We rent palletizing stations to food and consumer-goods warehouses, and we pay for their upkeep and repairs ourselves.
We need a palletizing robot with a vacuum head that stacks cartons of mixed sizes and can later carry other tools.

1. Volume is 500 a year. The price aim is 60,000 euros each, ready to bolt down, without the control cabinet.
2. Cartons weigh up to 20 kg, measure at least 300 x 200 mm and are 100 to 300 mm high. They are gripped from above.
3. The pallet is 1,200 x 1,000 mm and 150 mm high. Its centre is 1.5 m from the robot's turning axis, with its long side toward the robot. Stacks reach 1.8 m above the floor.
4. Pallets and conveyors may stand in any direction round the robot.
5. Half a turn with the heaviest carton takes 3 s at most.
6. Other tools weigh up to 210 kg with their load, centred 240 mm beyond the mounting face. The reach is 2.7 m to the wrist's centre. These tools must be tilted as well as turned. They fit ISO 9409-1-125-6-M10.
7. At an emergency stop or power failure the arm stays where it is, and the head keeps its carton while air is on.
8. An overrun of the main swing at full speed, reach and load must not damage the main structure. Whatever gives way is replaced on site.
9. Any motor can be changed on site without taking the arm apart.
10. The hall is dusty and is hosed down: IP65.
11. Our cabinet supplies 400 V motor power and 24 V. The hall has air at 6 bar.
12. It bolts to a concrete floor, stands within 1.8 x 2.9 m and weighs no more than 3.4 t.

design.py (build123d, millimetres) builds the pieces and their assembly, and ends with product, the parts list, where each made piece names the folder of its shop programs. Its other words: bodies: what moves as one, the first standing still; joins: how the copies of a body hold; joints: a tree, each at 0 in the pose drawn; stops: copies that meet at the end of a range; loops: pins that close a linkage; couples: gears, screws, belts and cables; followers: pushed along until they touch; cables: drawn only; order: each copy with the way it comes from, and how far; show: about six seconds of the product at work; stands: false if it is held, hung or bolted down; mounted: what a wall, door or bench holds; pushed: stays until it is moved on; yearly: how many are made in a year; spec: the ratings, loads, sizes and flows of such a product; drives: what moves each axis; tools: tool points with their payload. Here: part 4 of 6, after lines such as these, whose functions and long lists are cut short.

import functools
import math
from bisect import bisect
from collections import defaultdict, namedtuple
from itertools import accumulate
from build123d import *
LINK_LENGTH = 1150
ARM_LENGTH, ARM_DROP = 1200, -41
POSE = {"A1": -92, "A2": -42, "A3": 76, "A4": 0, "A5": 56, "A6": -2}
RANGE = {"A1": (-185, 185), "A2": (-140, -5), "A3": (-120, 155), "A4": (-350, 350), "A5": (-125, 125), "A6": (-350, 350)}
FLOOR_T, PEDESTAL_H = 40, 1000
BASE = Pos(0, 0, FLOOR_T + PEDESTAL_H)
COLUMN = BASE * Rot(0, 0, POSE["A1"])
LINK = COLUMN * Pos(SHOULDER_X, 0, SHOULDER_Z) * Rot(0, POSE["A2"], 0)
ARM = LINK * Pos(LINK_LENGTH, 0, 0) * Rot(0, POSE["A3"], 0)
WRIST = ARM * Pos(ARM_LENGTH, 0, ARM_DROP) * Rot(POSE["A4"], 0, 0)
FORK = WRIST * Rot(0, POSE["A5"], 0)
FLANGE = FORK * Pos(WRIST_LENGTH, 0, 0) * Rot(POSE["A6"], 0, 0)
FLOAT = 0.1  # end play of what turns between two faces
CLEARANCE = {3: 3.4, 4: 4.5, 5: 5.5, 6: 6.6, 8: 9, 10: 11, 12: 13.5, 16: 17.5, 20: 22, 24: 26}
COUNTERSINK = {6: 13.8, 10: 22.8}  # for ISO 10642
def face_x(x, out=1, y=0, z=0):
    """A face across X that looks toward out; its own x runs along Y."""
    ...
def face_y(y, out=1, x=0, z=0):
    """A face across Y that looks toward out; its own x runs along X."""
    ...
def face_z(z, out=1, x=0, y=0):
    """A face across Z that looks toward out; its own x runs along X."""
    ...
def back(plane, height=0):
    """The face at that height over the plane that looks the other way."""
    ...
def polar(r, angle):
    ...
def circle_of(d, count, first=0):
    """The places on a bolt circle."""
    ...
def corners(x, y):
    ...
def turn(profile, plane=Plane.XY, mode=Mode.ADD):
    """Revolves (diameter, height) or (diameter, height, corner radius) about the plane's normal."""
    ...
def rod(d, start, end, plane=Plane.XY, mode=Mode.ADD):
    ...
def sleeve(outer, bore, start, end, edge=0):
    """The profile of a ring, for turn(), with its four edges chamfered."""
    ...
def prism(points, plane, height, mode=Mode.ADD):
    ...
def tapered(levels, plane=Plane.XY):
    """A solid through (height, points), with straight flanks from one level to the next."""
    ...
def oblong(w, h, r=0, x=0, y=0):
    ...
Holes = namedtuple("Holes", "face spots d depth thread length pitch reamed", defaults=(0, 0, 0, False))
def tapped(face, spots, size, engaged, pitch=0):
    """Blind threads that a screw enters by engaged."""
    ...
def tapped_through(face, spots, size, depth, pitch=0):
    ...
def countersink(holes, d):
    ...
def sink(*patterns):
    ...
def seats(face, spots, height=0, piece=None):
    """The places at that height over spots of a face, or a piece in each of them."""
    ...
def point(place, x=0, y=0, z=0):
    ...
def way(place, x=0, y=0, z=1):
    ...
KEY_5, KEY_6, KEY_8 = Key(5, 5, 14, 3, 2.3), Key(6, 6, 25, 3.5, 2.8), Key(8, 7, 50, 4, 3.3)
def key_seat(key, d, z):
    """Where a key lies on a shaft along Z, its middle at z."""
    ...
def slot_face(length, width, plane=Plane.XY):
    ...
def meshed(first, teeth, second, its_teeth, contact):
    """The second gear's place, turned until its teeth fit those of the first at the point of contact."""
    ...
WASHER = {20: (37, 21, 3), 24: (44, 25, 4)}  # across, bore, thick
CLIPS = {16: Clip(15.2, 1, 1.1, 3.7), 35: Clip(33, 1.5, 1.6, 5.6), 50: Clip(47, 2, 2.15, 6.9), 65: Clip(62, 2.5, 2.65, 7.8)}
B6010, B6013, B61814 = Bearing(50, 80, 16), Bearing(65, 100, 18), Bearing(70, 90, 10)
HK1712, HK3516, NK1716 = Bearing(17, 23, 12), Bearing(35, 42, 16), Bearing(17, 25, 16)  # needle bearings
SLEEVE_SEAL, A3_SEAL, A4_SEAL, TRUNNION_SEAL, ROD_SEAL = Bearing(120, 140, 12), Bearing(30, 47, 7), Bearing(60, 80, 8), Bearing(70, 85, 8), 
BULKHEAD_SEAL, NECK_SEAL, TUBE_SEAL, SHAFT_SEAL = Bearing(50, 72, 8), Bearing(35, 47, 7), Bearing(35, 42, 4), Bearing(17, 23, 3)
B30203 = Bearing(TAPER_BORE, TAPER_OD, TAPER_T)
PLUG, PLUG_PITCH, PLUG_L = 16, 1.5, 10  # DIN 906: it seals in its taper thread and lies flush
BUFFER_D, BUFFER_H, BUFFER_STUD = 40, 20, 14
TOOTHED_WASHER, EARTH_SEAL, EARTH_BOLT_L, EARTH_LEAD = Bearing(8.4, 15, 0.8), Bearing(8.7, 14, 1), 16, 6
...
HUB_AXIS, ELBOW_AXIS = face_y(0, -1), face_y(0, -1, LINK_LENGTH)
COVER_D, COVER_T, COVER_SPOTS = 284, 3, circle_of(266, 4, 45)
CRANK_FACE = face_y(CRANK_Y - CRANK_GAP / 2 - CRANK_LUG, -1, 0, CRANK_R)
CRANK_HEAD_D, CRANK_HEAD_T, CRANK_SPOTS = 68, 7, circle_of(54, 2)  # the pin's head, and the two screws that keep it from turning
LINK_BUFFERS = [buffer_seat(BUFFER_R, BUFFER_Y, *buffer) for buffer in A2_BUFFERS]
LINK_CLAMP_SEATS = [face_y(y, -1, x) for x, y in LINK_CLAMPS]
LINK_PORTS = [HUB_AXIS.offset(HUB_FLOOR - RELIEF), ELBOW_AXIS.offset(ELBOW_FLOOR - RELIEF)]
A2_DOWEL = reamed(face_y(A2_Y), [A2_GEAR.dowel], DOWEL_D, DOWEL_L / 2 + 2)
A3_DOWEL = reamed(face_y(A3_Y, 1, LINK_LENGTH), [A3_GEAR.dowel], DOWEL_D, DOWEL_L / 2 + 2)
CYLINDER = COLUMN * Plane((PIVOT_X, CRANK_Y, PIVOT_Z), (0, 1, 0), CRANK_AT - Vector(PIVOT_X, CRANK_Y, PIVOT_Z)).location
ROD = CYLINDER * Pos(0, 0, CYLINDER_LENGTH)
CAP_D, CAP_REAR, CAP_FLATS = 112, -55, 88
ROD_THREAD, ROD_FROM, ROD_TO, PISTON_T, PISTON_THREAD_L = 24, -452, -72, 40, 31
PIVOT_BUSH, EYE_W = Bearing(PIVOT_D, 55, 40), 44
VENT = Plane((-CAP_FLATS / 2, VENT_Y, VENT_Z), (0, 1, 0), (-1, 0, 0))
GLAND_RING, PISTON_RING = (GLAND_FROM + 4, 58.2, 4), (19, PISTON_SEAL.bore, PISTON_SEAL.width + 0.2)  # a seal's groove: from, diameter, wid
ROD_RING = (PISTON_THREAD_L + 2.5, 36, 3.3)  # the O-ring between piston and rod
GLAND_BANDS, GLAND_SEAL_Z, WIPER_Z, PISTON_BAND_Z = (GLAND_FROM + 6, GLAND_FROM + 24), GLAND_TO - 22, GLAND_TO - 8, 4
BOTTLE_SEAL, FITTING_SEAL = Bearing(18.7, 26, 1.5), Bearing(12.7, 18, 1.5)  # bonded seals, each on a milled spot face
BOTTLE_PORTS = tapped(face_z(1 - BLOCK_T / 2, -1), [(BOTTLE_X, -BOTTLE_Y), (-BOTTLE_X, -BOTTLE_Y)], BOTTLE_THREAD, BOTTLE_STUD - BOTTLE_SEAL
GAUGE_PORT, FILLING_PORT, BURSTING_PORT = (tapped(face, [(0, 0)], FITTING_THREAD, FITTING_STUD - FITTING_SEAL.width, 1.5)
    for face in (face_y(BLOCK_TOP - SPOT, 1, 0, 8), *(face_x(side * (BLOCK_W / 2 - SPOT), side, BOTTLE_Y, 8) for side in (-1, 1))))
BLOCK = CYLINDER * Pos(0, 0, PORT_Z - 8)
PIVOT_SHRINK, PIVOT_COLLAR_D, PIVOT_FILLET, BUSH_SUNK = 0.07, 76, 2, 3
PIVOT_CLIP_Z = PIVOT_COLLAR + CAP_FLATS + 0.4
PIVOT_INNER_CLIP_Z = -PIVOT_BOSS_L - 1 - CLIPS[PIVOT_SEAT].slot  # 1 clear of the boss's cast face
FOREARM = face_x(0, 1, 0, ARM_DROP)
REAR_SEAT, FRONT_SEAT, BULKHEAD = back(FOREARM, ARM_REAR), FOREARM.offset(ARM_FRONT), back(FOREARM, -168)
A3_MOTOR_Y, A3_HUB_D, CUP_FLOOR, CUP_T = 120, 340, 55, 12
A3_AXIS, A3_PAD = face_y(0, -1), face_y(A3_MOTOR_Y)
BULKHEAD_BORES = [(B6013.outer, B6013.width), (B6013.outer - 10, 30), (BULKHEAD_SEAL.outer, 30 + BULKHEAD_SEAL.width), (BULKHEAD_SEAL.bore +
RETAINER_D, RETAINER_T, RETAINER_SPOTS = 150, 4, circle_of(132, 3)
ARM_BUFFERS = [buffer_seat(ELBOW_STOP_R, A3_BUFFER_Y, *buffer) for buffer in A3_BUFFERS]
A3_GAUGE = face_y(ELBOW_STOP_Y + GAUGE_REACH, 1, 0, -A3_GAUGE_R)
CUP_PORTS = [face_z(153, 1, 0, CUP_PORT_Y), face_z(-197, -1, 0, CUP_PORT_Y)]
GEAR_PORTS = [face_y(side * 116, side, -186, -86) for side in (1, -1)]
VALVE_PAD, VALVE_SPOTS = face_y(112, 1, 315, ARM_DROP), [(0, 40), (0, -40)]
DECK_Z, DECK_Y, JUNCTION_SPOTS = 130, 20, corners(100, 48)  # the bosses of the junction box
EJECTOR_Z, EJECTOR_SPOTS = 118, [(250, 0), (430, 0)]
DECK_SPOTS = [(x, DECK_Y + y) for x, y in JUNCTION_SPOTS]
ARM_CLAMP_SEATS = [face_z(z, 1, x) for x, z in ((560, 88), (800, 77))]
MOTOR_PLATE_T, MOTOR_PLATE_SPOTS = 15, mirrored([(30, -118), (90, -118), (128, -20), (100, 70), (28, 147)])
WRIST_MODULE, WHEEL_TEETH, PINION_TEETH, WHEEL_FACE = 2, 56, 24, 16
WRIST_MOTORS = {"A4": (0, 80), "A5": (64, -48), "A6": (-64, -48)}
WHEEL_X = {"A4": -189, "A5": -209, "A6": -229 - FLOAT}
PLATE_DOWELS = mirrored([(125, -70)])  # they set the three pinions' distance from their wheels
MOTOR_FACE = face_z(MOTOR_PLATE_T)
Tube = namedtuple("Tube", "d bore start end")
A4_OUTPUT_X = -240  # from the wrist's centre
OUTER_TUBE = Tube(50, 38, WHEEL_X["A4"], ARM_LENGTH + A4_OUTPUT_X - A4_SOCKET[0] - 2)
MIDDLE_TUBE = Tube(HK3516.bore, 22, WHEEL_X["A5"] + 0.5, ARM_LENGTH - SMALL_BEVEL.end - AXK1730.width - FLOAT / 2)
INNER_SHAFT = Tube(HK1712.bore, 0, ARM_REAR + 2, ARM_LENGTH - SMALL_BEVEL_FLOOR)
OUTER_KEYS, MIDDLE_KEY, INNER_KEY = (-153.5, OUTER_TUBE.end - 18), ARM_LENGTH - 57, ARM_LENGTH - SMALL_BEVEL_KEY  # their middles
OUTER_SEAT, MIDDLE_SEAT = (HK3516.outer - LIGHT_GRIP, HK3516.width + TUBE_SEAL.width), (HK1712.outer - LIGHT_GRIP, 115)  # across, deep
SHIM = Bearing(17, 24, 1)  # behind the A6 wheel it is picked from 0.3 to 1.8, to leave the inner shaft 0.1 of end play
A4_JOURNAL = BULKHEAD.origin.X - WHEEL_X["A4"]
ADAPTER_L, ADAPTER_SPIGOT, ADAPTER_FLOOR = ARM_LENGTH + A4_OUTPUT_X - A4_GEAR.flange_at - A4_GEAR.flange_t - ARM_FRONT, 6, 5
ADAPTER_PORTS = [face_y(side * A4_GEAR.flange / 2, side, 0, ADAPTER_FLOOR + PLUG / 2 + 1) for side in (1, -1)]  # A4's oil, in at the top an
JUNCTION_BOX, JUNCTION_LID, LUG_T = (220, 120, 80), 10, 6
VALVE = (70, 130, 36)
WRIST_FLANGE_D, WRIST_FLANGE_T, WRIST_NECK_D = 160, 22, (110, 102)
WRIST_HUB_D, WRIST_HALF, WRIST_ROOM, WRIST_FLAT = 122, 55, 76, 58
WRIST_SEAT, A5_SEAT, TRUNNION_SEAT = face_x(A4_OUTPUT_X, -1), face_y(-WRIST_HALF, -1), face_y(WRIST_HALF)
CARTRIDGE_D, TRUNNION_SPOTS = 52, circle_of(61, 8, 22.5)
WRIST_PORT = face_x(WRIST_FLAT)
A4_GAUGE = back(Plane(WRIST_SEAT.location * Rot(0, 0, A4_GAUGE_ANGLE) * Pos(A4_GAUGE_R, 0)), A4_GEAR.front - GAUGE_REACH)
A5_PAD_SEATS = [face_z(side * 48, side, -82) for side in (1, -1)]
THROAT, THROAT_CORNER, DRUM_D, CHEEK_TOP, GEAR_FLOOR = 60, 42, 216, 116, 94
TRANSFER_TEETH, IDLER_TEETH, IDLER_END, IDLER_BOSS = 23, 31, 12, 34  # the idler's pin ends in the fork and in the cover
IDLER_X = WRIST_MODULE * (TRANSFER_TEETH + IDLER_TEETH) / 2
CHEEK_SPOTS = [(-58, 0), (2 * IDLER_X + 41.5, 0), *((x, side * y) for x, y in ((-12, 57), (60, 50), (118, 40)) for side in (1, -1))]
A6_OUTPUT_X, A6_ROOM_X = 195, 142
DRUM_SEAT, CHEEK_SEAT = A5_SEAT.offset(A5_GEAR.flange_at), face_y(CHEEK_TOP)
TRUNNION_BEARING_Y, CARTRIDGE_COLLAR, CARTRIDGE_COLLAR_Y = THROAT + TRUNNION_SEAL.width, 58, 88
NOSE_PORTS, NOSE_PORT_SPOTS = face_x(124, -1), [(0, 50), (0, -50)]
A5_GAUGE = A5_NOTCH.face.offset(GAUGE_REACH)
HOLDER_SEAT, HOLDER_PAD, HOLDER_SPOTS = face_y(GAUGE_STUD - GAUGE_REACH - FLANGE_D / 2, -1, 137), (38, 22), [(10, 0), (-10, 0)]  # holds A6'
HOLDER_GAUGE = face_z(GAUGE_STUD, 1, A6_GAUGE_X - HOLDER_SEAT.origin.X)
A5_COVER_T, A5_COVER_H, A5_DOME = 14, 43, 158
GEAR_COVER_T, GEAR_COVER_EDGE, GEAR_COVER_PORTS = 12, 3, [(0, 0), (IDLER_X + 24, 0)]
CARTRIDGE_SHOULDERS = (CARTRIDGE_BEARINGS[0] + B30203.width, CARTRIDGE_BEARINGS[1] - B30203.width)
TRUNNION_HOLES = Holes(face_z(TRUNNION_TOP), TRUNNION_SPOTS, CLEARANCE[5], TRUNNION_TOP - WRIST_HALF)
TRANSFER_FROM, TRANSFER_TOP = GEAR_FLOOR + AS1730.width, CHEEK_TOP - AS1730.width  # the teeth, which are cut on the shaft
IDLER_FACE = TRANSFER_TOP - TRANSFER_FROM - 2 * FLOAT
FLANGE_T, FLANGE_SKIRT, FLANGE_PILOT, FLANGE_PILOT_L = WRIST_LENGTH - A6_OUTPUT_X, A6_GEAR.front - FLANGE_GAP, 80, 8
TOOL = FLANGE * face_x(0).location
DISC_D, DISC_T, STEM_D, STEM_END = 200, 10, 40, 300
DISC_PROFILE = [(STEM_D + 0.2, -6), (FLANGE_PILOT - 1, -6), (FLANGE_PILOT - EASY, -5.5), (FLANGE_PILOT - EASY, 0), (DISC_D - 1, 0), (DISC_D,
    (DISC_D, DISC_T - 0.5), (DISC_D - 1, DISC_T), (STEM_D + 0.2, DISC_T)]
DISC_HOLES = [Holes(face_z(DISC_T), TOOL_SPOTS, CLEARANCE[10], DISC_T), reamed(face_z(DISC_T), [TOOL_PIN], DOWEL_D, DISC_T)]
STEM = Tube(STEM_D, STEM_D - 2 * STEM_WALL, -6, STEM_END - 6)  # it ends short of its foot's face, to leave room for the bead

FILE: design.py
STEM_FOOT, STEM_FOOT_SPOTS = (60, 110, 40), corners(16, 40)
HEAD_PLATE, POST_SPOTS, POST = (110, 180, 10), corners(22, 68), Tube(16, 9, 0, 25)
YOKE_Z = STEM_END + HEAD_PLATE[2] + POST.end
YOKE_W, YOKE_L, YOKE_H, YOKE_T, YOKE_BEND = 90, 190, 50, 6, 9
PLENUM_Z, PLENUM_NECK, PLENUM_RIM, PLENUM_END, PLENUM_WALL, PLENUM_STOCK = 355, 387, 424, 434, 7, 2
PLENUM_TOP, PLENUM_FOOT = (YOKE_W - 2 * YOKE_T, 150), (130, 230)
YOKE_SPOTS = [(50, 370), (-50, 370)]  # y and z
SUCTION_T, FOAM_T, CELL, CELL_WEB = 6, 10, (35, 32, 8), 5  # a cell: wide, long, corner radius
SUCTION_PORTS = [(i * (CELL[0] + CELL_WEB), (k + 0.5) * (CELL[1] + CELL_WEB)) for i in range(-1, 2) for k in range(-3, 3)]
CELLS = [oblong(*CELL, x, y) for x, y in SUCTION_PORTS]
THROTTLES = Holes(face_z(SUCTION_T), SUCTION_PORTS, 2.5, SUCTION_T)  # narrow, so that a few open cells don't break the vacuum
SUCTION_SPOTS, RIM_NOTCH = [*corners(60, 37), *corners(60, 100)], 10  # the screws' heads lie in notches of the plenum's slope
SUCTION_HOLES = tapped_through(face_z(SUCTION_T), SUCTION_SPOTS, 4, SUCTION_T)
STEM_FOOT_HOLES = [tapped(face_z(0, -1), STEM_FOOT_SPOTS, 8, 15)]
SWITCH_AT, SWITCH = (0, 78), (50, 42, 40)
HEAD_PLATE_HOLES = [Holes(face_z(HEAD_PLATE[2]), STEM_FOOT_SPOTS, CLEARANCE[8], HEAD_PLATE[2]),
    tapped_through(face_z(HEAD_PLATE[2]), [SWITCH_AT, *POST_SPOTS], 8, HEAD_PLATE[2])]
YOKE_HOLES = Holes(face_y(0, -1, 0, YOKE_L / 2), POST_SPOTS, CLEARANCE[8], YOKE_T)
HOSE_PORT = face_y(110, 1, 0, 396)
PLENUM_SIDES = [Plane((side * PLENUM_TOP[0] / 2, 0, 0), (0, side, 0), (side, 0, 0)) for side in (1, -1)]
PLENUM_HOLES = [Holes(face_z(PLENUM_END), SUCTION_SPOTS, CLEARANCE[4], PLENUM_END - PLENUM_RIM), tapped(HOSE_PORT, [(0, 0)], PLUG, PLUG_L, PLUG_PITCH),
    Holes(HOSE_PORT, [(0, 0)], 12, 46), *(tapped(face, YOKE_SPOTS, 6, 10) for face in PLENUM_SIDES)]


def make_tool_disc():
    with BuildPart() as disc:
        turn(DISC_PROFILE)
        sink(*DISC_HOLES)
        countersink(DISC_HOLES[0], COUNTERSINK[10])
    return disc.part


def make_tool_stem():
    return turned(sleeve(*STEM))


def make_stem_foot():
    with BuildPart() as foot:
        prism(oblong(*STEM_FOOT[:2], 4), Plane.XY, STEM_FOOT[2])
        rod(STEM_D + 0.2, 0, STEM_FOOT[2], mode=Mode.SUBTRACT)
        sink(*STEM_FOOT_HOLES)
    return foot.part


def make_head_plate():
    with BuildPart() as plate:
        prism(oblong(*HEAD_PLATE[:2], 4), Plane.XY, HEAD_PLATE[2])
        sink(*HEAD_PLATE_HOLES)
    return plate.part


def make_head_post():
    return turned(sleeve(*POST))


def make_yoke():
    with BuildPart() as yoke:
        channel(YOKE_W, YOKE_H, YOKE_T, YOKE_BEND, YOKE_L)
        sink(YOKE_HOLES, Holes(face_x(YOKE_W / 2, 1, 0, YOKE_L / 2), [(z - YOKE_Z, y) for y, z in YOKE_SPOTS], CLEARANCE[6], YOKE_W))
    return yoke.part


@functools.cache
def plenum_body():
    """As it is cast."""
    (a, b), (c, d), stock = PLENUM_TOP, PLENUM_FOOT, PLENUM_STOCK
    with BuildPart() as body:
        add(tapered([(PLENUM_Z, oblong(a + 2 * stock, b, 6)), (PLENUM_NECK, oblong(a + 3 * stock, b + 2, 6))]))
        add(tapered([(PLENUM_NECK, oblong(a + 8, b + 8, 8)), (PLENUM_RIM, oblong(c - 1, d - 1, 8)), (PLENUM_END + stock, oblong(c, d, 8))]))
        add(tapered([(z, oblong(wide, long, 3, 0, HOSE_PORT.origin.Y - 18)) for z, wide, long in ((HOSE_PORT.origin.Z - 14, 26, 40), (PLENUM_RIM + 2, 30, 42))]))
    return body.part


def plenum_room():
    (a, b), (c, d), wall = PLENUM_TOP, PLENUM_FOOT, PLENUM_WALL
    return tapered([(PLENUM_Z + wall, oblong(a - 30, b - 2 * wall - 2, 6)), (PLENUM_NECK, oblong(a - 28, b - 2 * wall, 6)), (PLENUM_RIM, oblong(c - 30, d - 30, 6)),
        (PLENUM_END + 10, oblong(c - 28, d - 28, 6))])


def make_plenum():
    with BuildPart() as plenum:
        add(plenum_body())
        add(plenum_room(), mode=Mode.SUBTRACT)
        prism(oblong(*(2 * size for size in PLENUM_FOOT)), face_z(PLENUM_END), 10, Mode.SUBTRACT)
        for side in PLENUM_SIDES:
            prism(oblong(YOKE_L, 2 * (PLENUM_NECK - PLENUM_Z), 0, 0, PLENUM_Z), side, 10, Mode.SUBTRACT)
        prism(oblong(40, 38), HOSE_PORT, 10, Mode.SUBTRACT)
        for x, y in SUCTION_SPOTS:
            extrude(slot_face(2 * RIM_NOTCH, RIM_NOTCH, face_z(PLENUM_RIM, 1, x + math.copysign(RIM_NOTCH / 2, x), y)), PLENUM_RIM - PLENUM_NECK, dir=(0, 0, -1),
                mode=Mode.SUBTRACT)
        sink(*PLENUM_HOLES)
    return plenum.part


def make_suction_plate():
    with BuildPart() as plate:
        prism(oblong(*PLENUM_FOOT, 8), Plane.XY, SUCTION_T)
        sink(THROTTLES, SUCTION_HOLES)
    return plate.part


def make_foam_pad():
    with BuildPart() as pad:
        prism(oblong(*PLENUM_FOOT, 8), Plane.XY, FOAM_T)
        for cell in CELLS:
            prism(cell, Plane.XY, FOAM_T, Mode.SUBTRACT)
    return pad.part


TAIL_SEAT, TAIL_BRANCH = 14, (22, 9)  # where the hose ends; how far the switch's branch stands out, and where


def make_hose_tail():
    with BuildPart() as tail:
        turn([(12, -PLUG_L), (PLUG, -PLUG_L), (PLUG, 0), (22, 0), (22, 4), (34, 4), (34, 32, 2), (29, 32), (29, TAIL_SEAT), (12, TAIL_SEAT)])
        rod(9, 12, TAIL_BRANCH[0], face_y(0, z=TAIL_BRANCH[1]))
        rod(4, 0, TAIL_BRANCH[0], face_y(0, z=TAIL_BRANCH[1]), Mode.SUBTRACT)
    return tail.part


def make_vacuum_switch():
    with BuildPart() as switch:
        prism(oblong(*SWITCH[:2], 3), Plane.XY, SWITCH[2])
        rod(8, -8, 0)
    return switch.part

# ---------------------------------------------------------------- where each copy lies, in the order of assembly
# "glue" between metals is retaining compound. The reducers' screws are of class 12.9. Every screw, the piston, the gland and the rod end go in with
# threadlocker, and the flat faces of oil rooms and of the plenum with liquid sealant; neither is drawn or listed

COPIES = defaultdict(list)  # name: [(body, place), ...]
SCREWS = {}  # name: (standard, size, length)
JOINS, JOINTS, COUPLES, STOPS = [], [], [], []
FLIP, RADIAL, IN, OUT = Rot(180, 0, 0), (1, 0, 0), (0, 0, -1), (0, 0, 1)


def copy(name, body, place):
    COPIES[name].append((body, place))
    return f"{name}-{len(COPIES[name])}"


def last(name):
    return f"{name}-{len(COPIES[name])}"


def every(name):
    return [f"{name}-{k + 1}" for k in range(len(COPIES[name]))]


def step(names, place, along, travel):
    return {"put": names, "from": way(place, *along), "travel": travel}


def put(name, body, places, along=OUT, travel=60, join=None):
    """Steps that bring copies to their places, each along its own axis; join: (to which copy, how)."""
    steps = {}
    for place in places if isinstance(places, list) else [places]:
        steps.setdefault(tuple(round(v, 3) for v in way(place, *along)), step([], place, along, travel))["put"].append(copy(name, body, place))
        if join:
            JOINS.append([last(name), *join])
    return list(steps.values())


def screw(name, body, places, size, length, standard="ISO4762"):
    SCREWS[name] = standard, size, length
    return put(name, body, places, travel=length + 2)


def group(name, steps, place, along, travel):
    return [{"group": name, "steps": steps}, step([f"@{name}"], place, along, travel)]


def on(frame, face, spots=((0, 0),), height=0):
    return [frame * place for place in seats(face, spots, height)]


def key_on(body, shaft, key, d, z):
    return put(f"Key {key.width}x{key.length}", body, shaft * key_seat(key, d, z).location, travel=8)


def bearing(name, shaft_body, housing_body, place, along, travel, shaft=None, housing=None):
    """Both rings of a rolling bearing, pressed on a shaft or into a housing."""
    rings = [copy(f"{name} inner ring", shaft_body, place), copy(f"{name} outer ring", housing_body, place)]
    JOINS.extend([ring, seat, "press"] for ring, seat in zip(rings, (shaft, housing)) if seat)
    return [step(rings, place, along, travel)]


def hinge(name, parent, place, moves=None, **more):
    JOINTS.append({"name": name, "type": "hinge", "on": parent, "moves": moves or name, "at": point(place), "axis": way(place), **more})


def couple(follows, drive, ratio, between, **more):
    COUPLES.append({"follows": follows, "drive": drive, "ratio": round(ratio, 6), "between": between, **more})


for axis, parent, body, frame in (("A1", "base", "column", COLUMN), ("A2", "column", "link", LINK * face_y(0).location),
    ("A3", "link", "arm", ARM * face_y(0).location), ("A4", "arm", "wrist", WRIST * face_x(0).location), ("A5", "wrist", "fork", FORK * face_y(0).location),
    ("A6", "fork", "flange", FLANGE * face_x(0).location)):
    hinge(axis, parent, frame, body, range=[end - POSE[axis] for end in RANGE[axis]])

GEARS = {"A1": A1_GEAR, "A2": A2_GEAR, "A3": A3_GEAR, "A4": A4_GEAR, "A5": A5_GEAR, "A6": A6_GEAR}
MOTORS = {"Large": LARGE_MOTOR, "Small": SMALL_MOTOR}
COUPLED = {"A5": ["A4"], "A6": ["A4", "A5"]}  # the shafts of the wrist turn with the axes that they pass
MOTOR_OF, PLUGS = {}, {}  # by axis: stator and rotor; the places of its two plugs
TERMINALS = {}  # the mouth of each ring terminal


def reducer(axis, case_body, case, carrier_body, carrier, shaft=None):
    """The copies of a reducer, with the hinges of its cranks and discs. shaft: name, body and place of a wrist reducer's one eccentric shaft."""
    gear, name, joint = GEARS[axis], f"{axis} reducer", next(joint for joint in JOINTS if joint["name"] == axis)
    names = [copy(f"{name} carrier", carrier_body, carrier), copy(f"{name} pins", case_body, case), copy(f"{name} case", case_body, case),
        copy(f"{name} seal", case_body, case * Pos(0, 0, gear.front + (3 if gear.cranks else 0)))]
    names += [copy(f"{name} bearing", case_body, case * Pos(0, 0, z)) for z in bearing_heights(gear)]
    case_moves = joint["moves"] == case_body
    turns = RING_PINS * round(Vector(joint["axis"]).dot(Vector(way(carrier)))) * (1 if case_moves else -1)  # of a crank in the carrier, for one of the axis
    cranks = [shaft] if shaft else [(f"{name} crank", f"{axis} crank {k}", carrier * Pos(*spot) * Rot(0, 0, crank_angle(case, carrier))) for k,
        spot in enumerate(circle_of(2 * gear.cranks, 3), 1)]
    in_case = shaft and not case_moves  # its shaft's hinge is on the case
    own = turns * (RING_PINS - 1) / RING_PINS if in_case else turns
    for part, body, place in cranks:
        names.append(copy(part, body, place))
        hinge(body, case_body if in_case else carrier_body, place)
        couple(body, *((f"{axis} front disc", -1, [names[-1], f"{name} front disc-1"]) if case_moves else (axis, own, [names[-1], names[0]])), unit=True)
    part, body, place = cranks[0]
    for second, disc in enumerate(("front disc", "rear disc")):
        throw, height = gear.throw * (1 - 2 * second), disc_heights(gear, second)[0]
        names.append(copy(f"{name} {disc}", f"{axis} {disc}", carrier * Pos(*polar(throw, (carrier.inverse() * place).orientation.Z), height)))
        hinge(f"{axis} {disc}", body, place * Pos(throw, 0, height))
        couple(f"{axis} {disc}", *((axis, -turns, [names[-1], names[1]]) if case_moves else (body, -turns / own, [names[-1], f"{part}-1"])), unit=True)
    return names


def crank_angle(case, carrier):
    return RING_PINS * (carrier.inverse() * case).orientation.Z


def timed(shaft, teeth, case, carrier):
    """A wrist reducer's shaft, turned by whole teeth of its bevel until its eccentrics stand as the discs need them."""
    pitch = 360 / teeth
    return shaft * Rot(0, 0, pitch * round((crank_angle(case, carrier) - (carrier.inverse() * shaft).orientation.Z) / pitch))


def servo(axis, size, body, place, rotor):
    """The copies of a motor, with its rotor's hinge."""
    motor, name = MOTORS[size], f"{size} motor"
    names = [copy(f"{name} {part}", body, place) for part in ("case", "stator", "brake", "shield")]
    names += [copy(f"{name} rotor", f"{axis} motor", rotor), copy(f"{name} resolver", body, place * Pos(0, 0, motor_rear(motor) + 6))]
    PLUGS[axis], MOTOR_OF[axis] = plug_seats(place, motor), [names[1], names[4]]
    names += [copy(f"{name} plug" if plug is M23 else f"{name} power plug", body, seat) for plug, seat in zip((M23, motor.plug), PLUGS[axis])]
    parent = body
    for z, other in zip((4, motor_rear(motor) - 16), (*COUPLED.get(axis, ()), None, None)):
        names.append(copy(f"{name} bearing", f"{axis} motor with {other}" if other else body, place * Pos(0, 0, z)))
        if other:
            hinge(f"{axis} motor with {other}", parent, rotor)
            parent = f"{axis} motor with {other}"
    hinge(f"{axis} motor", parent, rotor)
    return names


def motor_screws(size, body, place):
    motor = MOTORS[size]
    return screw(f"{size} motor screw", body, on(place, face_z(motor.flange), motor_spots(motor)), motor.bolt, {12: 35, 8: 25}[motor.bolt])


def geared_motor(axis, size, body, place, rotor, travel):
    """A motor with its pinion keyed and bonded in, set on its pad."""
    steps = put(f"{axis} pinion", f"{axis} motor", rotor) + key_on(f"{axis} motor", rotor, *stub_key(MOTORS[size]))
    steps.append(step(servo(axis, size, body, place, rotor), place, OUT, 60))
    JOINS.append([last(f"{axis} pinion"), MOTOR_OF[axis][1], "glue"])
    return group(f"{axis} motor", steps, place, OUT, travel) + motor_screws(size, body, place)


def inline_motor(axis, body, place):
    """A motor slid on its reducer's input gear."""
    steps = key_on(f"{axis} motor", place, *stub_key(LARGE_MOTOR)) + [step(servo(axis, "Large", body, place, place), place, OUT, 160)]
    couple(f"{axis} motor", f"{axis} crank 1", -ratio(GEARS[axis]) / RING_PINS, [f"{axis} reducer input gear-1", f"{axis} reducer crank-1"], unit=True)
    return steps + motor_screws("Large", body, place)


def from_the_side(steps, centre):
    """The same screws one by one, each brought in toward the centre's axis before it goes home."""
    out = []
    for name in steps[0]["put"]:
        kind, number = name.rsplit("-", 1)
        x, y, _ = point(centre.inverse() * COPIES[kind][int(number) - 1][1])
        out.append({"put": [name], "path": [[steps[0]["travel"] * v for v in steps[0]["from"]], [150 * v for v in way(centre, x, y, 0)]]})
    return out


def case_screws(axis, body, case, length, but=()):
    gear = GEARS[axis]
    spots = [spot for spot in gear.case_spots if spot not in but]
    return screw(f"{axis} case screw", body, [place * FLIP for place in on(case, face_z(gear.flange_at), spots)], gear.case_bolt, length)


def output_screws(axis, body, carrier, grip, length):
    gear = GEARS[axis]
    return screw(f"{axis} output screw", body, [place * FLIP for place in on(carrier, face_z(-grip), gear.out_spots)], gear.out_bolt, length)


def dowel(axis, body, carrier):
    return put("Dowel 10x20", body, on(carrier, face_z(-DOWEL_L / 2), [GEARS[axis].dowel]), IN, 15, (f"{axis} reducer carrier-1", "press"))


def dowel_in(casting, body, place, hole):
    return put("Dowel 10x20", body, on(place, hole.face, hole.spots, -hole.depth), travel=15, join=(f"{casting}-1", "press"))


def oil_plugs(body, places):
    return put("Oil plug", body, places, travel=PLUG_L + 2)


def earth_point(name, place, lead=True):
    """The steps for a washer and a terminal, whose barrel lies toward the place's x, and the place on top of them."""
    steps, height = put("Toothed washer", "base", place, travel=10), TOOTHED_WASHER.width
    if lead:
        steps += put("Ring terminal", "base", place * Pos(0, 0, height), travel=10)
        TERMINALS[name], height = place * Pos(TERMINAL_OUT, 0, height + TERMINAL_H), height + TERMINAL_T
    return steps, place * Pos(0, 0, height)


def earth_bolt(name, place, lead=True):
    steps, top = earth_point(name, place, lead)
    return steps + screw("Earth bolt", "base", top, 8, EARTH_BOLT_L)


def gauge(body, frame, face):
    return put("Zeroing cartridge", body, frame * face.location, travel=GAUGE_REACH)

def pedestal_steps():
    floor = put("Floor plate", "base", Pos())
    steps = put("Foot plate", "base", Pos(0, 0, FLOOR_T))
    for angle in (0, 180):
        steps += put("Pedestal wall", "base", PEDESTAL * Rot(0, 0, angle) * Pos(0, -BOX_W / 2), join=("Foot plate-1", "weld"))
    steps += put("Gusset", "base", GUSSETS, (0, 1, 0), join=("Foot plate-1", "weld"))
    steps += put("Kick plate", "base", PEDESTAL * Pos(KICK_X, -BOX_W / 2 - GUSSET_OUT) * Rot(90, 0, 0), join=("Foot plate-1", "weld"))
    steps += put("Top plate", "base", PEDESTAL * Pos(0, 0, BOX_H), join=("Pedestal wall-1", "weld"))
    steps += put("Knee", "base", KNEES, RADIAL, join=("Top plate-1", "weld"))
    JOINS.extend([["Top plate-1", "Pedestal wall-2", "weld"], ["Pedestal wall-1", "Pedestal wall-2", "weld"]])
    for name, places in (("Gusset", GUSSETS), ("Knee", KNEES)):
        JOINS.extend([rib, f"Pedestal wall-{1 + (place.position.Y > 0)}", "weld"] for rib, place in zip(every(name), places))
    steps = floor + group("pedestal", steps, Pos(), OUT, 100)
    steps += put("Washer M20", "base", on(PEDESTAL, Plane.XY, ANCHOR_SPOTS), travel=10) + screw("Anchor bolt", "base",
        on(PEDESTAL, Plane.XY, ANCHOR_SPOTS, WASHER[20][2]), 20, 55, "ISO4017")
    for name, spot, z in zip(("Dowel 20x50", "Flat-sided pin"), PIN_SPOTS, (-PIN_L / 2, 0)):
        steps += put(name, "base", BASE * Pos(*spot, z) * Rot(0, 0, -45), join=("Top plate-1", "press"))
    return steps


A1_CASE, A1_CARRIER, A1_MOTOR = COLUMN * Pos(0, 0, A1_Z), BASE * Pos(0, 0, A1_Z), COLUMN * A1_PAD.location * Rot(0, 0, 180)
A2_CASE, A2_CARRIER, A2_MOTOR = COLUMN * SHOULDER.offset(A2_Y).location, LINK * face_y(A2_Y).location, COLUMN * A2_PAD.location * Rot(0, 0, 180)
A3_CASE, A3_CARRIER, A3_MOTOR = ARM * face_y(A3_Y).location, LINK * face_y(A3_Y, 1, LINK_LENGTH).location, ARM * A3_PAD.location * Rot(0, 0, -90)
A4_CASE, A4_CARRIER = ARM * back(FOREARM, ARM_LENGTH + A4_OUTPUT_X).location, WRIST * WRIST_SEAT.location
A5_CASE, A5_CARRIER = FORK * A5_SEAT.location, WRIST * A5_SEAT.location
A6_CASE, A6_CARRIER = FORK * face_x(A6_OUTPUT_X, -1).location, FLANGE * face_x(-FLANGE_T, -1).location
SHAFTS, MOTOR_PLATE, APEX = ARM * FOREARM.location, ARM * REAR_SEAT.location, WRIST * face_x(0, -1).location
BOARD, ENTRY = PLATE * Pos(*BOARD_AT, PLATE_T - BOARD_LIFT) * FLIP, BASE * ENTRY_FACE.location
HUB_COVER, JUNCTION = LINK * HUB_AXIS.offset(HUB_END).location, ARM * Pos(0, DECK_Y, DECK_Z)
COLUMN_CLAMPS = [place * Rot(0, 0, angle) for place, angle in zip(on(COLUMN, SHELF, CONDUIT_SPOTS, CONDUIT_BRACKET_T), CONDUIT_ANGLES)]
HARNESS_CLAMPS = [HUB_COVER * Pos(*COVER_CLAMP[:2], COVER_T) * Rot(0, 0, COVER_CLAMP[2]), LINK * HARNESS_SEAT.location]


def turntable_steps():
    steps = put("Rotating column", "column", COLUMN) + put("Sleeve seal", "column", COLUMN * DECK_UNDERSIDE.offset(-SLEEVE_SEAL.width).location, travel=150,
        join=("Rotating column-1", "press"))
    steps.append(step([*reducer("A1", "column", A1_CASE, "base", A1_CARRIER), copy("A1 reducer centre gear", "A1 centre gear", A1_CASE)], A1_CASE, IN, 180))
    hinge("A1 centre gear", "column", A1_CASE)
    couple("A1 centre gear", "A1 crank 1", -ratio(A1_GEAR) / RING_PINS, ["A1 reducer centre gear-1", "A1 reducer crank-1"], unit=True)
    dog = A1_CASE * Pos(0, 0, A1_GEAR.flange_at - DOG_T)
    pinned = put("Stop dog", "column", dog) + put("Stop dog pin", "column", dog * Pos(*DOG_PIN_SPOT), join=("Stop dog-1", "press"))
    steps += case_screws("A1", "column", A1_CASE, 50, but=DOG_SPOTS) + group("stop dog", pinned, dog, IN, 60)
    steps += screw("Stop dog screw", "column", on(dog, DOG_HOLES[1].face, DOG_HOLES[1].spots, -DOG_HOLES[1].depth), A1_GEAR.case_bolt, 60)
    base = put("Base frame", "base", BASE) + dowel_in("Base frame", "base", BASE, A1_DOWEL)
    for face in STOP_SEATS:
        seat = BASE * face.location
        top = seat * Pos(0, 0, CRUSH_TOP + CRUSH_PLUG_T)
        tube = put("Crush tube", "base", seat) + put("Crush plug", "base", top, travel=BUFFER_STUD, join=(last("Crush tube"), "press"))
        base += group(last("Crush tube").lower(), tube + put("Buffer", "base", top, travel=BUFFER_STUD + 2), seat, OUT, CRUSH_STUD + 2)
    base += put("Stop ring", "stop ring", BASE * Pos(0, 0, STOP_LEDGE))
    hinge("stop ring", "base", BASE, range=[-STOP_SWING, STOP_SWING])
    STOPS.extend({"joint": "stop ring", "at": side * STOP_SWING, "between": ["Stop ring-1", buffer]} for side, buffer in zip(STOP_SIDES, every("Buffer")))
    steps += group("base frame", base, BASE, IN, 150) + output_screws("A1", "base", A1_CARRIER, A1_Z - DECK_UNDER, 55)
    under = BASE * face_z(DECK_UNDER, -1).location
    tube = put("Cable sleeve", "base", under * FLIP) + put("Sleeve flange", "base", under, join=("Cable sleeve-1", "weld"))
    tube += put("Sleeve O-ring", "base", under * FLIP * Pos(0, 0, SLEEVE_RING[0] + SLEEVE_RING[2] / 2), travel=SLEEVE_L)
    tube += put("Cable guard", "base", [under * Pos(0, 0, SLEEVE_FLANGE_T), under * FLIP * Pos(0, 0, SLEEVE_L)], travel=20, join=("Cable sleeve-1", "press"))
    steps += group("sleeve", tube, under, OUT, 440) + screw("Screw M6x16", "base", on(under, face_z(SLEEVE_FLANGE_T), SLEEVE_SPOTS), 6, 16)
    steps += oil_plugs("base", on(BASE, A1_DRAIN.face, A1_DRAIN.spots))
    steps += oil_plugs("column", on(COLUMN, face_z(DECK_TOP), DECK_PORTS) + on(COLUMN, A2_PAD.offset(-4), BOWL_PORTS))
    steps += geared_motor("A1", "Large", "column", A1_MOTOR, meshed(A1_CASE, CENTRE_TEETH, A1_MOTOR, A1_PINION_TEETH,
        point(COLUMN, -A1_MODULE * CENTRE_TEETH / 2)), 100)
    couple("A1 motor", "A1 centre gear", -CENTRE_TEETH / A1_PINION_TEETH, ["A1 pinion-1", "A1 reducer centre gear-1"])
    steps += gauge("column", COLUMN, A1_GAUGE) + gauge("column", COLUMN, A2_GAUGE)
    shelf = COLUMN * SHELF.location
    steps += put("Conduit bracket", "column", shelf) + screw("Screw M8x25", "column", on(shelf, face_z(CONDUIT_BRACKET_T), SHELF_SPOTS), 8, 25)
    for name, place in zip(("Harness clamp", "Conduit clamp", "Lead clamp"), (*COLUMN_CLAMPS, COLUMN * LEAD_CLAMP_SEAT.location)):
        steps += put(name, "column", place, travel=CLAMP_STUD + 2)
    steps += put("Cable grip", "column", COLUMN * LEAD_HOLE.offset(GRIP_Y).location, travel=30, join=("Rotating column-1", "press"))
    steps = group("turntable", steps, BASE, OUT, 100)
    return steps + put("Washer M24", "base", on(BASE, face_z(BASE_BOSS), BASE_SPOTS), travel=10) + screw("Base bolt", "base",
        on(BASE, face_z(BASE_BOSS), BASE_SPOTS, WASHER[24][2]), 24, 90, "ISO4017")


def connector_steps():
    steps = put("Connector plate", "base", PLATE) + put("Standoff", "base", on(PLATE, face_z(PLATE_T - BOARD_LIFT), STANDOFF_SPOTS), travel=15,
        join=("Connector plate-1", "press"))
    steps += put("Resolver board", "base", BOARD) + screw("Screw M3x6", "base", on(BOARD, face_z(BOARD_T), BOARD_SPOTS), 3, 6)
    socket = PLATE * Pos(*MOTOR_SOCKET_AT, PLATE_T)
    steps += put("Motor socket", "base", socket) + screw("Screw M5x10", "base", on(socket, face_z(SOCKET_FLANGE), MOTOR_SOCKET_SPOTS), 5, 10)
    outside, (inside, top) = PLATE * Pos(*EARTH_SPOT, PLATE_T), earth_point("plate", PLATE * Pos(*EARTH_SPOT) * FLIP)
    steps += put("Bonded seal M8", "base", outside, travel=10) + screw("Earth bolt", "base", outside * Pos(0, 0, EARTH_SEAL.width), 8, EARTH_BOLT_L)
    steps += inside + put("Nut M8", "base", top, travel=25)
    for name, spot in zip(("Data socket", "Signal socket", "Air coupling"), ROUND_SOCKETS):
        steps += put(name, "base", PLATE * Pos(*spot, PLATE_T)) + put("Lock nut", "base", PLATE * Pos(*spot) * FLIP)
    entry = put("Entry plate", "base", ENTRY, travel=150) + screw("Screw M6x16", "base", on(ENTRY, face_z(ENTRY_FLANGE), ENTRY_SPOTS), 6, 16)
    for name, place in zip(("box from socket", "box to plate"), on(BASE, BOX_EARTH.face, BOX_EARTH.spots)):
        entry += earth_bolt(name, place)
    steps = entry + put("Plate gasket", "base", PLATE * Pos(0, 0, -REBATE_DEEP)) + group("connectors", steps, PLATE, OUT, 90)
    steps += screw("Screw M6x16", "base", on(PLATE, face_z(PLATE_T), REAR_SPOTS), 6, 16)
    lid = BASE * LID_FACE.location
    steps += put("Lid gasket", "base", BASE * LID_OPENING.offset(-REBATE_DEEP).location, travel=10) + put("Box lid", "base", lid, travel=20)
    steps += screw("Lid screw", "base", on(lid, face_z(PLATE_T), LID_SPOTS), 6, 12)
    strap, cell = on(BASE, FOOT_EARTH.face, FOOT_EARTH.spots)
    steps += earth_bolt("foot", strap * Rot(0, 0, 180)) + earth_bolt("cell", cell, lead=False)
    return steps + earth_bolt("pedestal", on(PEDESTAL * Pos(0, 0, BOX_H), PEDESTAL_EARTH.face, PEDESTAL_EARTH.spots)[0])


def link_steps():
    steps = [step([*reducer("A2", "column", A2_CASE, "link", A2_CARRIER), copy("A2 reducer input gear", "A2 motor", A2_CASE * Rot(0, 0, 180))], A2_CASE, IN, 200)]
    steps += case_screws("A2", "column", A2_CASE, 50) + inline_motor("A2", "column", A2_MOTOR)
    link = put("Link arm", "link", LINK) + put("Buffer", "link", [LINK * face.location for face in LINK_BUFFERS], travel=BUFFER_STUD + 2) + oil_plugs("link",
        [LINK * face.location for face in LINK_PORTS])
    link += dowel_in("Link arm", "link", LINK, A2_DOWEL) + dowel_in("Link arm", "link", LINK, A3_DOWEL)
    link += put("Conduit clamp", "link", [LINK * face.location for face in LINK_CLAMP_SEATS], travel=CLAMP_STUD + 2)
    link += put("Harness clamp", "link", HARNESS_CLAMPS[1], travel=CLAMP_STUD + 2)
    steps += group("link", link, A2_CARRIER, IN, 100) + output_screws("A2", "link", A2_CARRIER, HUB_FLOOR + A2_Y, 55)
    cover = put("Hub cover", "link", HUB_COVER) + put("Harness clamp", "link", HARNESS_CLAMPS[0], travel=CLAMP_STUD + 2)
    cover += put("Nut M10", "link", HARNESS_CLAMPS[0] * Pos(0, 0, -COVER_T) * FLIP, travel=CLAMP_STUD)
    return steps + group("hub cover", cover, HUB_COVER, OUT, 140) + screw("Screw M6x12", "link", on(HUB_COVER, face_z(COVER_T), COVER_SPOTS), 6, 12)


def counterbalance_steps():
    pivot, crank = COLUMN * PIVOT.location, LINK * back(CRANK_FACE).location
    hinge("cylinder", "column", CYLINDER * face_x(0).location)
    JOINTS.append({"name": "rod", "type": "slide", "on": "cylinder", "moves": "rod", "at": point(ROD), "axis": way(ROD)})
    steps = put("Cylinder barrel", "cylinder", CYLINDER) + put("Accumulator block", "cylinder", BLOCK, travel=100, join=("Cylinder barrel-1", "weld"))
    steps += put("Cylinder cap", "cylinder", CYLINDER, IN, join=("Cylinder barrel-1", "weld"))
    for side in (1, -1):
        steps += put("Pivot bush", "cylinder", CYLINDER * face_x(side * (CAP_FLATS / 2 - BUSH_SUNK - PIVOT_BUSH.width), side).location,
            join=("Cylinder cap-1", "press"))
    steps += put("Breather", "cylinder", CYLINDER * VENT.location, travel=10)
    piston = ROD * Pos(0, 0, ROD_FROM)
    rings = put("Piston", "rod", piston) + put("Piston seal", "rod", piston * Pos(0, 0, PISTON_RING[0] + 0.1))
    rings += put("Piston band", "rod", piston * Pos(0, 0, PISTON_BAND_Z), IN) + put("Piston O-ring", "rod", piston * Pos(0, 0, ROD_RING[0] + ROD_RING[2] / 2))
    rod_steps = put("Piston rod", "rod", ROD) + group("piston", rings, piston, IN, 60)
    gland_steps = put("Cylinder gland", "cylinder", CYLINDER) + put("Gland O-ring", "cylinder", CYLINDER * Pos(0, 0, GLAND_RING[0] + GLAND_RING[2] / 2), IN)
    gland_steps += put("Rod seal", "cylinder", CYLINDER * Pos(0, 0, GLAND_SEAL_Z + ROD_SEAL.width) * FLIP, IN) + put("Wiper", "cylinder", CYLINDER * Pos(0, 0, WIPER_Z))
    for z in GLAND_BANDS[::-1]:
        gland_steps += put("Rod band", "cylinder", CYLINDER * Pos(0, 0, z), IN)
    steps += group("rod", rod_steps, ROD, OUT, 260) + group("gland", gland_steps, CYLINDER, OUT, 240) + put("Rod end", "rod", ROD)
    for name, port, seal in (("Accumulator", BOTTLE_PORTS, BOTTLE_SEAL), ("Pressure gauge", GAUGE_PORT, FITTING_SEAL), ("Filling valve", FILLING_PORT, FITTING_SEAL),
        ("Bursting plug", BURSTING_PORT, FITTING_SEAL)):
        steps += put(f"Bonded seal M{port.thread}", "cylinder", on(BLOCK, port.face, port.spots), travel=10)
        steps += put(name, "cylinder", on(BLOCK, port.face, port.spots, seal.width), travel=port.length + 2)
    pin = put("Pivot pin", "column", pivot, travel=110, join=("Rotating column-1", "press"))
    pin += put("Circlip 65", "column", pivot * Pos(0, 0, PIVOT_INNER_CLIP_Z + FLOAT), IN, 12)
    steps = pin + group("counterbalance", steps, pivot, OUT, 200)
    steps[-1]["turn"] = {"at": point(pivot), "axis": way(pivot), "angle": 25}
    steps += put("Circlip 50", "column", pivot * Pos(0, 0, PIVOT_CLIP_Z), travel=12)
    steps += put("Crank pin", "link", crank, IN, 130, ("Link arm-1", "press"))
    return steps + screw("Screw M6x16", "link", on(LINK, CRANK_FACE, CRANK_SPOTS, CRANK_HEAD_T), 6, 16)


def arm_steps():
    steps = put("Arm", "arm", ARM) + put("A3 seal", "arm", ARM * A3_AXIS.offset(CUP_FLOOR - A3_SEAL.width).location, travel=100, join=("Arm-1", "press"))
    steps.append(step([*reducer("A3", "arm", A3_CASE, "link", A3_CARRIER), copy("A3 reducer input gear", "A3 motor", A3_CASE * Rot(0, 0, -90))], A3_CASE, IN, 340))
    steps += case_screws("A3", "arm", A3_CASE, 45) + inline_motor("A3", "arm", A3_MOTOR)
    steps += put("Buffer", "arm", [ARM * face.location for face in ARM_BUFFERS], travel=BUFFER_STUD + 2) + oil_plugs("arm",
        [ARM * face.location for face in (*GEAR_PORTS, *CUP_PORTS)]) + gauge("arm", ARM, A3_GAUGE)
    steps += put("Junction box", "arm", JUNCTION) + put("Ejector", "arm", ARM * Pos(0, 0, EJECTOR_Z)) + put("Hose clamp", "arm",
        [ARM * face.location for face in ARM_CLAMP_SEATS], travel=CLAMP_STUD + 2)
    steps += screw("Screw M8x20", "arm", on(ARM, face_z(DECK_Z + LUG_T), DECK_SPOTS) + on(ARM, face_z(EJECTOR_Z + LUG_T), EJECTOR_SPOTS), 8, 20)
    valve = ARM * VALVE_PAD.location
    steps += [step([copy("Valve body", "arm", valve), copy("Valve coil", "arm", valve)], valve, OUT, 60)] + screw("Screw M8x50", "arm",
        on(valve, face_z(VALVE[2]), VALVE_SPOTS), 8, 50)
    wheel, bulkhead = SHAFTS * Pos(0, 0, WHEEL_X["A4"]), ARM * BULKHEAD.location
    steps += put("Bulkhead seal", "arm", ARM * BULKHEAD.offset(-BULKHEAD_BORES[2][1]).location, travel=120, join=("Arm-1", "press"))
    tube = put("Outer tube", "outer tube", SHAFTS) + key_on("outer tube", SHAFTS, KEY_6, OUTER_TUBE.d, OUTER_KEYS[0])
    tube += put("A4 wheel", "outer tube", wheel, IN, join=("Outer tube-1", "press"))
    for name, depth in (("Tube seal", OUTER_SEAT[1]), ("Needle bearing HK3516", HK3516.width)):
        tube += put(name, "outer tube", wheel * Pos(0, 0, depth) * FLIP, travel=30, join=("Outer tube-1", "press"))
    tube += put("Bearing retainer", "arm", bulkhead, IN, 1100) + bearing("6013", "outer tube", "arm", wheel * Pos(0, 0, A4_JOURNAL), OUT, 1100, "A4 wheel-1")
    tube += put("Circlip 65", "outer tube", wheel * Pos(0, 0, A4_JOURNAL + B6013.width), travel=1100)
    steps += group("outer tube", tube, SHAFTS, IN, 1150) + screw("Screw M6x16", "arm", on(bulkhead, face_z(RETAINER_T), RETAINER_SPOTS), 6, 16)
    steps.append({"put": key_on("outer tube", SHAFTS, KEY_6, OUTER_TUBE.d, OUTER_KEYS[1])[0]["put"],
        "path": [[8 * v for v in way(SHAFTS, *RADIAL)], [90 * v for v in way(SHAFTS)]]})
    return group("arm", steps, A3_CARRIER, OUT, 100) + output_screws("A3", "link", A3_CARRIER, ELBOW_FLOOR + A3_Y, 50)


def mitre_gear(name, body, place, shaft, travel=60):
    return put(name, body, place, IN, travel, (shaft, "press"))


def cartridge(housing, body, sleeve_body, seat, place):
    """Steps that fill a sleeve with its bearings, shaft and bevel."""
    inner, outer = seat * Pos(0, 0, CARTRIDGE_SHOULDERS[0]) * FLIP, seat * Pos(0, 0, CARTRIDGE_SHOULDERS[1])
    steps = put(housing, sleeve_body, seat) + bearing("30203", body, sleeve_body, inner, OUT, 20, housing=f"{housing}-1")
    steps += put("Distance tube", body, place) + bearing("30203", body, sleeve_body, outer, OUT, 20, housing=f"{housing}-1")
    steps += put("Transfer shaft", body, place, travel=100) + put("Shim", body, place * Pos(0, 0, SMALL_BEVEL.end), IN, 30)
    JOINS.extend([ring, last("Transfer shaft"), "press"] for ring in every("30203 inner ring")[-2:])
    hinge(body, "fork", place)
    return steps + key_on(body, place, KEY_5, B30203.bore, SMALL_BEVEL_KEY) + mitre_gear("Small mitre gear", body, place, last("Transfer shaft"))

def wrist_steps():
    large, small = (bevel.module * bevel.teeth / 2 for bevel in (LARGE_BEVEL, SMALL_BEVEL))
    a5_bevel = meshed(APEX, LARGE_BEVEL.teeth, WRIST * face_y(0, -1).location, LARGE_BEVEL.teeth, point(WRIST, -large, -large))
    rear = meshed(APEX, SMALL_BEVEL.teeth, WRIST * face_y(0).location, SMALL_BEVEL.teeth, point(WRIST, -small, small))
    pitch = WRIST_MODULE * TRANSFER_TEETH / 2
    idler = meshed(rear, TRANSFER_TEETH, FORK * face_y(TRANSFER_FROM + FLOAT, 1, IDLER_X).location, IDLER_TEETH, point(FORK, pitch))
    front = meshed(idler, IDLER_TEETH, FORK * face_y(0, 1, 2 * IDLER_X).location, TRANSFER_TEETH, point(FORK, 2 * IDLER_X - pitch))
    a6_bevel = meshed(front, SMALL_BEVEL.teeth, FORK * face_x(2 * IDLER_X).location, SMALL_BEVEL.teeth, point(FORK, 2 * IDLER_X + small, small))
    a5_input = timed(a5_bevel * Pos(0, 0, WRIST_HALF), LARGE_BEVEL.teeth, A5_CASE, A5_CARRIER)
    a6_input = timed(a6_bevel * Pos(0, 0, A6_OUTPUT_X - 2 * IDLER_X) * FLIP, SMALL_BEVEL.teeth, A6_CASE, A6_CARRIER)
    a5_bevel, a6_bevel = a5_input * Pos(0, 0, -WRIST_HALF), a6_input * Pos(0, 0, A6_OUTPUT_X - 2 * IDLER_X) * FLIP
    for name, parent, place in (("middle tube", "wrist", APEX), ("inner shaft with A5", "wrist", APEX), ("inner shaft", "inner shaft with A5", APEX),
        ("idler", "fork", idler)):
        hinge(name, parent, place)

    shafts = put("Middle tube", "middle tube", SHAFTS) + put("Middle tail", "middle tube", SHAFTS, IN, join=("Middle tube-1", "weld"))
    for part, end in (("Middle tail-1", SHAFTS * Pos(0, 0, MIDDLE_TUBE.start) * FLIP), ("Middle tube-1", SHAFTS * Pos(0, 0, MIDDLE_TUBE.end))):
        deep = MIDDLE_SEAT[1]
        for name, depth in (("Shaft seal", deep), ("Needle bearing HK1712", deep - SHAFT_SEAL.width), ("Needle bearing HK1712", HK1712.width)):
            shafts += put(name, "middle tube", end * Pos(0, 0, -depth), travel=depth + 5, join=(part, "press"))
    shafts += put("Circlip 35", "middle tube", SHAFTS * Pos(0, 0, ARM_LENGTH - LARGE_BEVEL.end - CLIPS[35].thick), travel=40)
    shafts += key_on("middle tube", SHAFTS, KEY_6, MIDDLE_TUBE.d, MIDDLE_KEY) + mitre_gear("Large mitre gear", "middle tube", APEX, "Middle tube-1")
    shafts += bearing("6010", "middle tube", "wrist", APEX * Pos(0, 0, LARGE_BEVEL.shoulder), OUT, 1400, "Large mitre gear-1")
    inner = put("Inner shaft", "inner shaft", SHAFTS) + put("Inner tail", "inner shaft", SHAFTS, IN, join=("Inner shaft-1", "weld"))
    inner += put("Thrust cage AXK1730", "inner shaft with A5", APEX * Pos(0, 0, SMALL_BEVEL.end), IN, 40)
    inner += key_on("inner shaft", SHAFTS, KEY_5, INNER_SHAFT.d, INNER_KEY) + mitre_gear("Small mitre gear", "inner shaft", APEX, "Inner shaft-1")
    shafts += group("inner shaft", inner, SHAFTS, OUT, 1420)
    steps = put("Wrist body", "wrist", WRIST) + oil_plugs("wrist", WRIST * WRIST_PORT.location) + gauge("wrist", WRIST, A4_GAUGE)
    steps += put("A5 buffer", "wrist", [WRIST * face.location for face in A5_PAD_SEATS], join=("Wrist body-1", "glue")) + group("wrist shafts", shafts, APEX, OUT, 260)
    steps += put("Bearing spacer", "wrist", APEX * Pos(0, 0, LARGE_BEVEL.shoulder + B6010.width), travel=1400)
    unit = [step(reducer("A4", "arm", A4_CASE, "wrist", A4_CARRIER, ("A4 reducer input sleeve", "outer tube", A4_CASE)), A4_CASE, OUT, 60)] + dowel("A4",
        "wrist", A4_CARRIER)
    unit += put("Neck seal", "outer tube", A4_CASE * Pos(0, 0, A4_NOSE + NECK_SEAL.width) * FLIP, travel=20, join=("A4 reducer input sleeve-1", "press"))
    steps += group("A4 reducer", unit, A4_CASE, OUT, 1250) + from_the_side(output_screws("A4", "wrist", A4_CARRIER, WRIST_FLANGE_T, 40), A4_CASE)

    steps += group("fork", put("Fork", "fork", FORK) + [{"put": step["put"], "from": step["from"], "travel": 260} for step in oil_plugs("fork",
        on(FORK, NOSE_PORTS, NOSE_PORT_SPOTS))], FORK, RADIAL, 250)
    unit = [step(reducer("A5", "fork", A5_CASE, "wrist", A5_CARRIER, ("A5 reducer input shaft", "A5 input", a5_input)), A5_CASE, OUT, 60)] + dowel("A5",
        "wrist", A5_CARRIER)
    bevel = mitre_gear("Large mitre gear", "A5 input", a5_bevel, "A5 reducer input shaft-1")
    bevel += bearing("6010", "A5 input", "wrist", a5_bevel * Pos(0, 0, LARGE_BEVEL.shoulder), OUT, 60, "Large mitre gear-2")
    unit += key_on("A5 input", a5_input, KEY_6, A5_GEAR.bore, A5_KEY_Z) + group("A5 bevel", bevel, a5_bevel, IN, 60)
    steps += group("A5 reducer", unit, A5_CASE, OUT, 100)
    steps += screw("A5 output screw", "wrist", on(A5_CARRIER, face_z(A5_GEAR.length - A5_HEADS_SUNK), A5_GEAR.out_spots), A5_GEAR.out_bolt, 90)
    cover = A5_CASE * Pos(0, 0, A5_GEAR.flange_at + A5_GEAR.flange_t)
    steps += put("A5 cover", "fork", cover) + screw("A5 case screw", "fork", on(cover, face_z(A5_COVER_T), A5_GEAR.case_spots), 8, 45) + oil_plugs("fork",
        cover * Pos(0, 0, A5_COVER_H))

    steps += put("Trunnion seal", "fork", FORK * face_y(THROAT).location, join=("Fork-1", "press"))
    seat = WRIST * face_y(0).location
    unit = cartridge("Trunnion", "rear transfer", "wrist", seat, rear)
    unit += bearing("61814", "wrist", "fork", seat * Pos(0, 0, TRUNNION_BEARING_Y), IN, 60, "Trunnion-1", "Fork-1")
    steps += group("trunnion", unit, seat, OUT, 110) + screw("Trunnion screw", "wrist", on(seat, TRUNNION_HOLES.face, TRUNNION_SPOTS), 5, 35)
    seat = FORK * face_y(0, 1, 2 * IDLER_X).location
    steps += group("cartridge", cartridge("Cartridge sleeve", "front transfer", "fork", seat, front), seat, OUT, 110)
    JOINS.append(["Cartridge sleeve-1", "Fork-1", "glue"])
    pin = FORK * face_y(0, 1, IDLER_X).location
    unit = put("Idler gear", "idler", idler) + put("Needle bearing NK1716", "idler", idler * Pos(0, 0, (IDLER_FACE - NK1716.width) / 2), travel=20,
        join=("Idler gear-1", "press"))
    steps += put("Idler pin", "fork", pin, join=("Fork-1", "press")) + put("Thrust washer", "fork", pin * Pos(0, 0, GEAR_FLOOR)) + group("idler", unit, pin, OUT, 60)
    steps += put("Thrust washer", "fork", pin * Pos(0, 0, TRANSFER_TOP))
    cover = FORK * CHEEK_SEAT.location
    steps += put("Gear cover", "fork", cover) + screw("Gear cover screw", "fork",
        on(cover, face_z(GEAR_COVER_T - 7), CHEEK_SPOTS), 6, 16)
    steps += oil_plugs("fork", on(cover, face_z(GEAR_COVER_T), GEAR_COVER_PORTS)) + gauge("fork", FORK, A5_GAUGE)

    unit = [step(reducer("A6", "fork", A6_CASE, "flange", A6_CARRIER, ("A6 reducer input shaft", "A6 input", a6_input)), A6_CASE, OUT, 60)] + dowel("A6",
        "flange", A6_CARRIER)
    unit += key_on("A6 input", a6_input, KEY_5, A6_GEAR.bore, A6_KEY_Z) + mitre_gear("Small mitre gear", "A6 input", a6_bevel,
        "A6 reducer input shaft-1")
    steps += group("A6 reducer", unit, A6_CASE, IN, 60) + case_screws("A6", "fork", A6_CASE, 25)
    steps += put("Mounting flange", "flange", TOOL) + output_screws("A6", "flange", A6_CARRIER, FLANGE_T - 9, 25)
    holder = FORK * HOLDER_SEAT.location
    steps += put("Gauge holder", "fork", holder) + screw("Holder screw", "fork", on(holder, face_z(GAUGE_STUD), HOLDER_SPOTS), 6, 20, "ISO10642")
    steps += gauge("fork", holder, HOLDER_GAUGE)

    couple("middle tube", "A5 input", -1, ["Large mitre gear-1", "Large mitre gear-2"])
    couple("front transfer", "A6 input", 1, ["Small mitre gear-3", "Small mitre gear-4"])
    couple("idler", "front transfer", -TRANSFER_TEETH / IDLER_TEETH, ["Idler gear-1", "Transfer shaft-2"])
    couple("rear transfer", "idler", -IDLER_TEETH / TRANSFER_TEETH, ["Transfer shaft-1", "Idler gear-1"])
    couple("inner shaft", "rear transfer", -1, ["Small mitre gear-1", "Small mitre gear-2"])
    couple("inner shaft with A5", "A5", -1, ["Small mitre gear-1", "Small mitre gear-2"])

    adapter = ARM * FRONT_SEAT.location
    unit = put("Wrist adapter", "arm", adapter) + put("A4 seal", "arm", adapter * Pos(0, 0, ADAPTER_FLOOR - A4_SEAL.width),
        join=("Wrist adapter-1", "press")) + oil_plugs("arm", [adapter * face.location for face in ADAPTER_PORTS])
    return group("adapter", unit, adapter, OUT, 60) + group("wrist", steps, SHAFTS, OUT, 1200) + from_the_side(case_screws("A4", "arm", A4_CASE, 90), A4_CASE)


def wrist_drive_steps():
    wheel = SHAFTS * Pos(0, 0, WHEEL_X["A6"])
    unit = put("A6 wheel", "inner shaft", wheel) + put("Thrust cage AXK2542", "inner shaft with A5", wheel * Pos(0, 0, WHEEL_FACE))
    steps = put("A5 wheel", "middle tube", SHAFTS * Pos(0, 0, WHEEL_X["A5"]), IN) + group("A6 wheel", unit, wheel, IN, 60)
    shim = wheel * Pos(0, 0, -SHIM.width)
    steps += put("Shim", "inner shaft", shim, IN, 10) + put("Circlip 16", "inner shaft", shim * Pos(0, 0, -CLIPS[16].thick), IN, 10)
    steps += put("Dowel 10x20", "arm", on(MOTOR_PLATE, face_z(-DOWEL_L / 2), PLATE_DOWELS), travel=15, join=("Arm-1", "press"))
    steps += put("Motor plate", "arm", MOTOR_PLATE) + screw("Screw M8x25", "arm", on(MOTOR_PLATE, MOTOR_FACE, MOTOR_PLATE_SPOTS, -9), 8, 25)
    for (axis, (x, y)), shaft in zip(WRIST_MOTORS.items(), ("outer tube", "middle tube", "inner shaft")):
        place, pair = MOTOR_PLATE * Pos(x, y, MOTOR_PLATE_T) * Rot(0, 0, math.copysign(90, y)), [f"{axis} pinion-1", f"{axis} wheel-1"]
        steps += geared_motor(axis, "Small", "arm", place, meshed(MOTOR_PLATE, WHEEL_TEETH, place, PINION_TEETH, point(MOTOR_PLATE, x / 2, y / 2)), 100)
        couple(f"{axis} motor", shaft, -WHEEL_TEETH / PINION_TEETH, pair)
        for other, (drive, sign) in zip(COUPLED.get(axis, ()), (("A4", 1), ("inner shaft with A5", -1))):
            couple(f"{axis} motor with {other}", drive, sign * WHEEL_TEETH / PINION_TEETH, pair)
    return steps
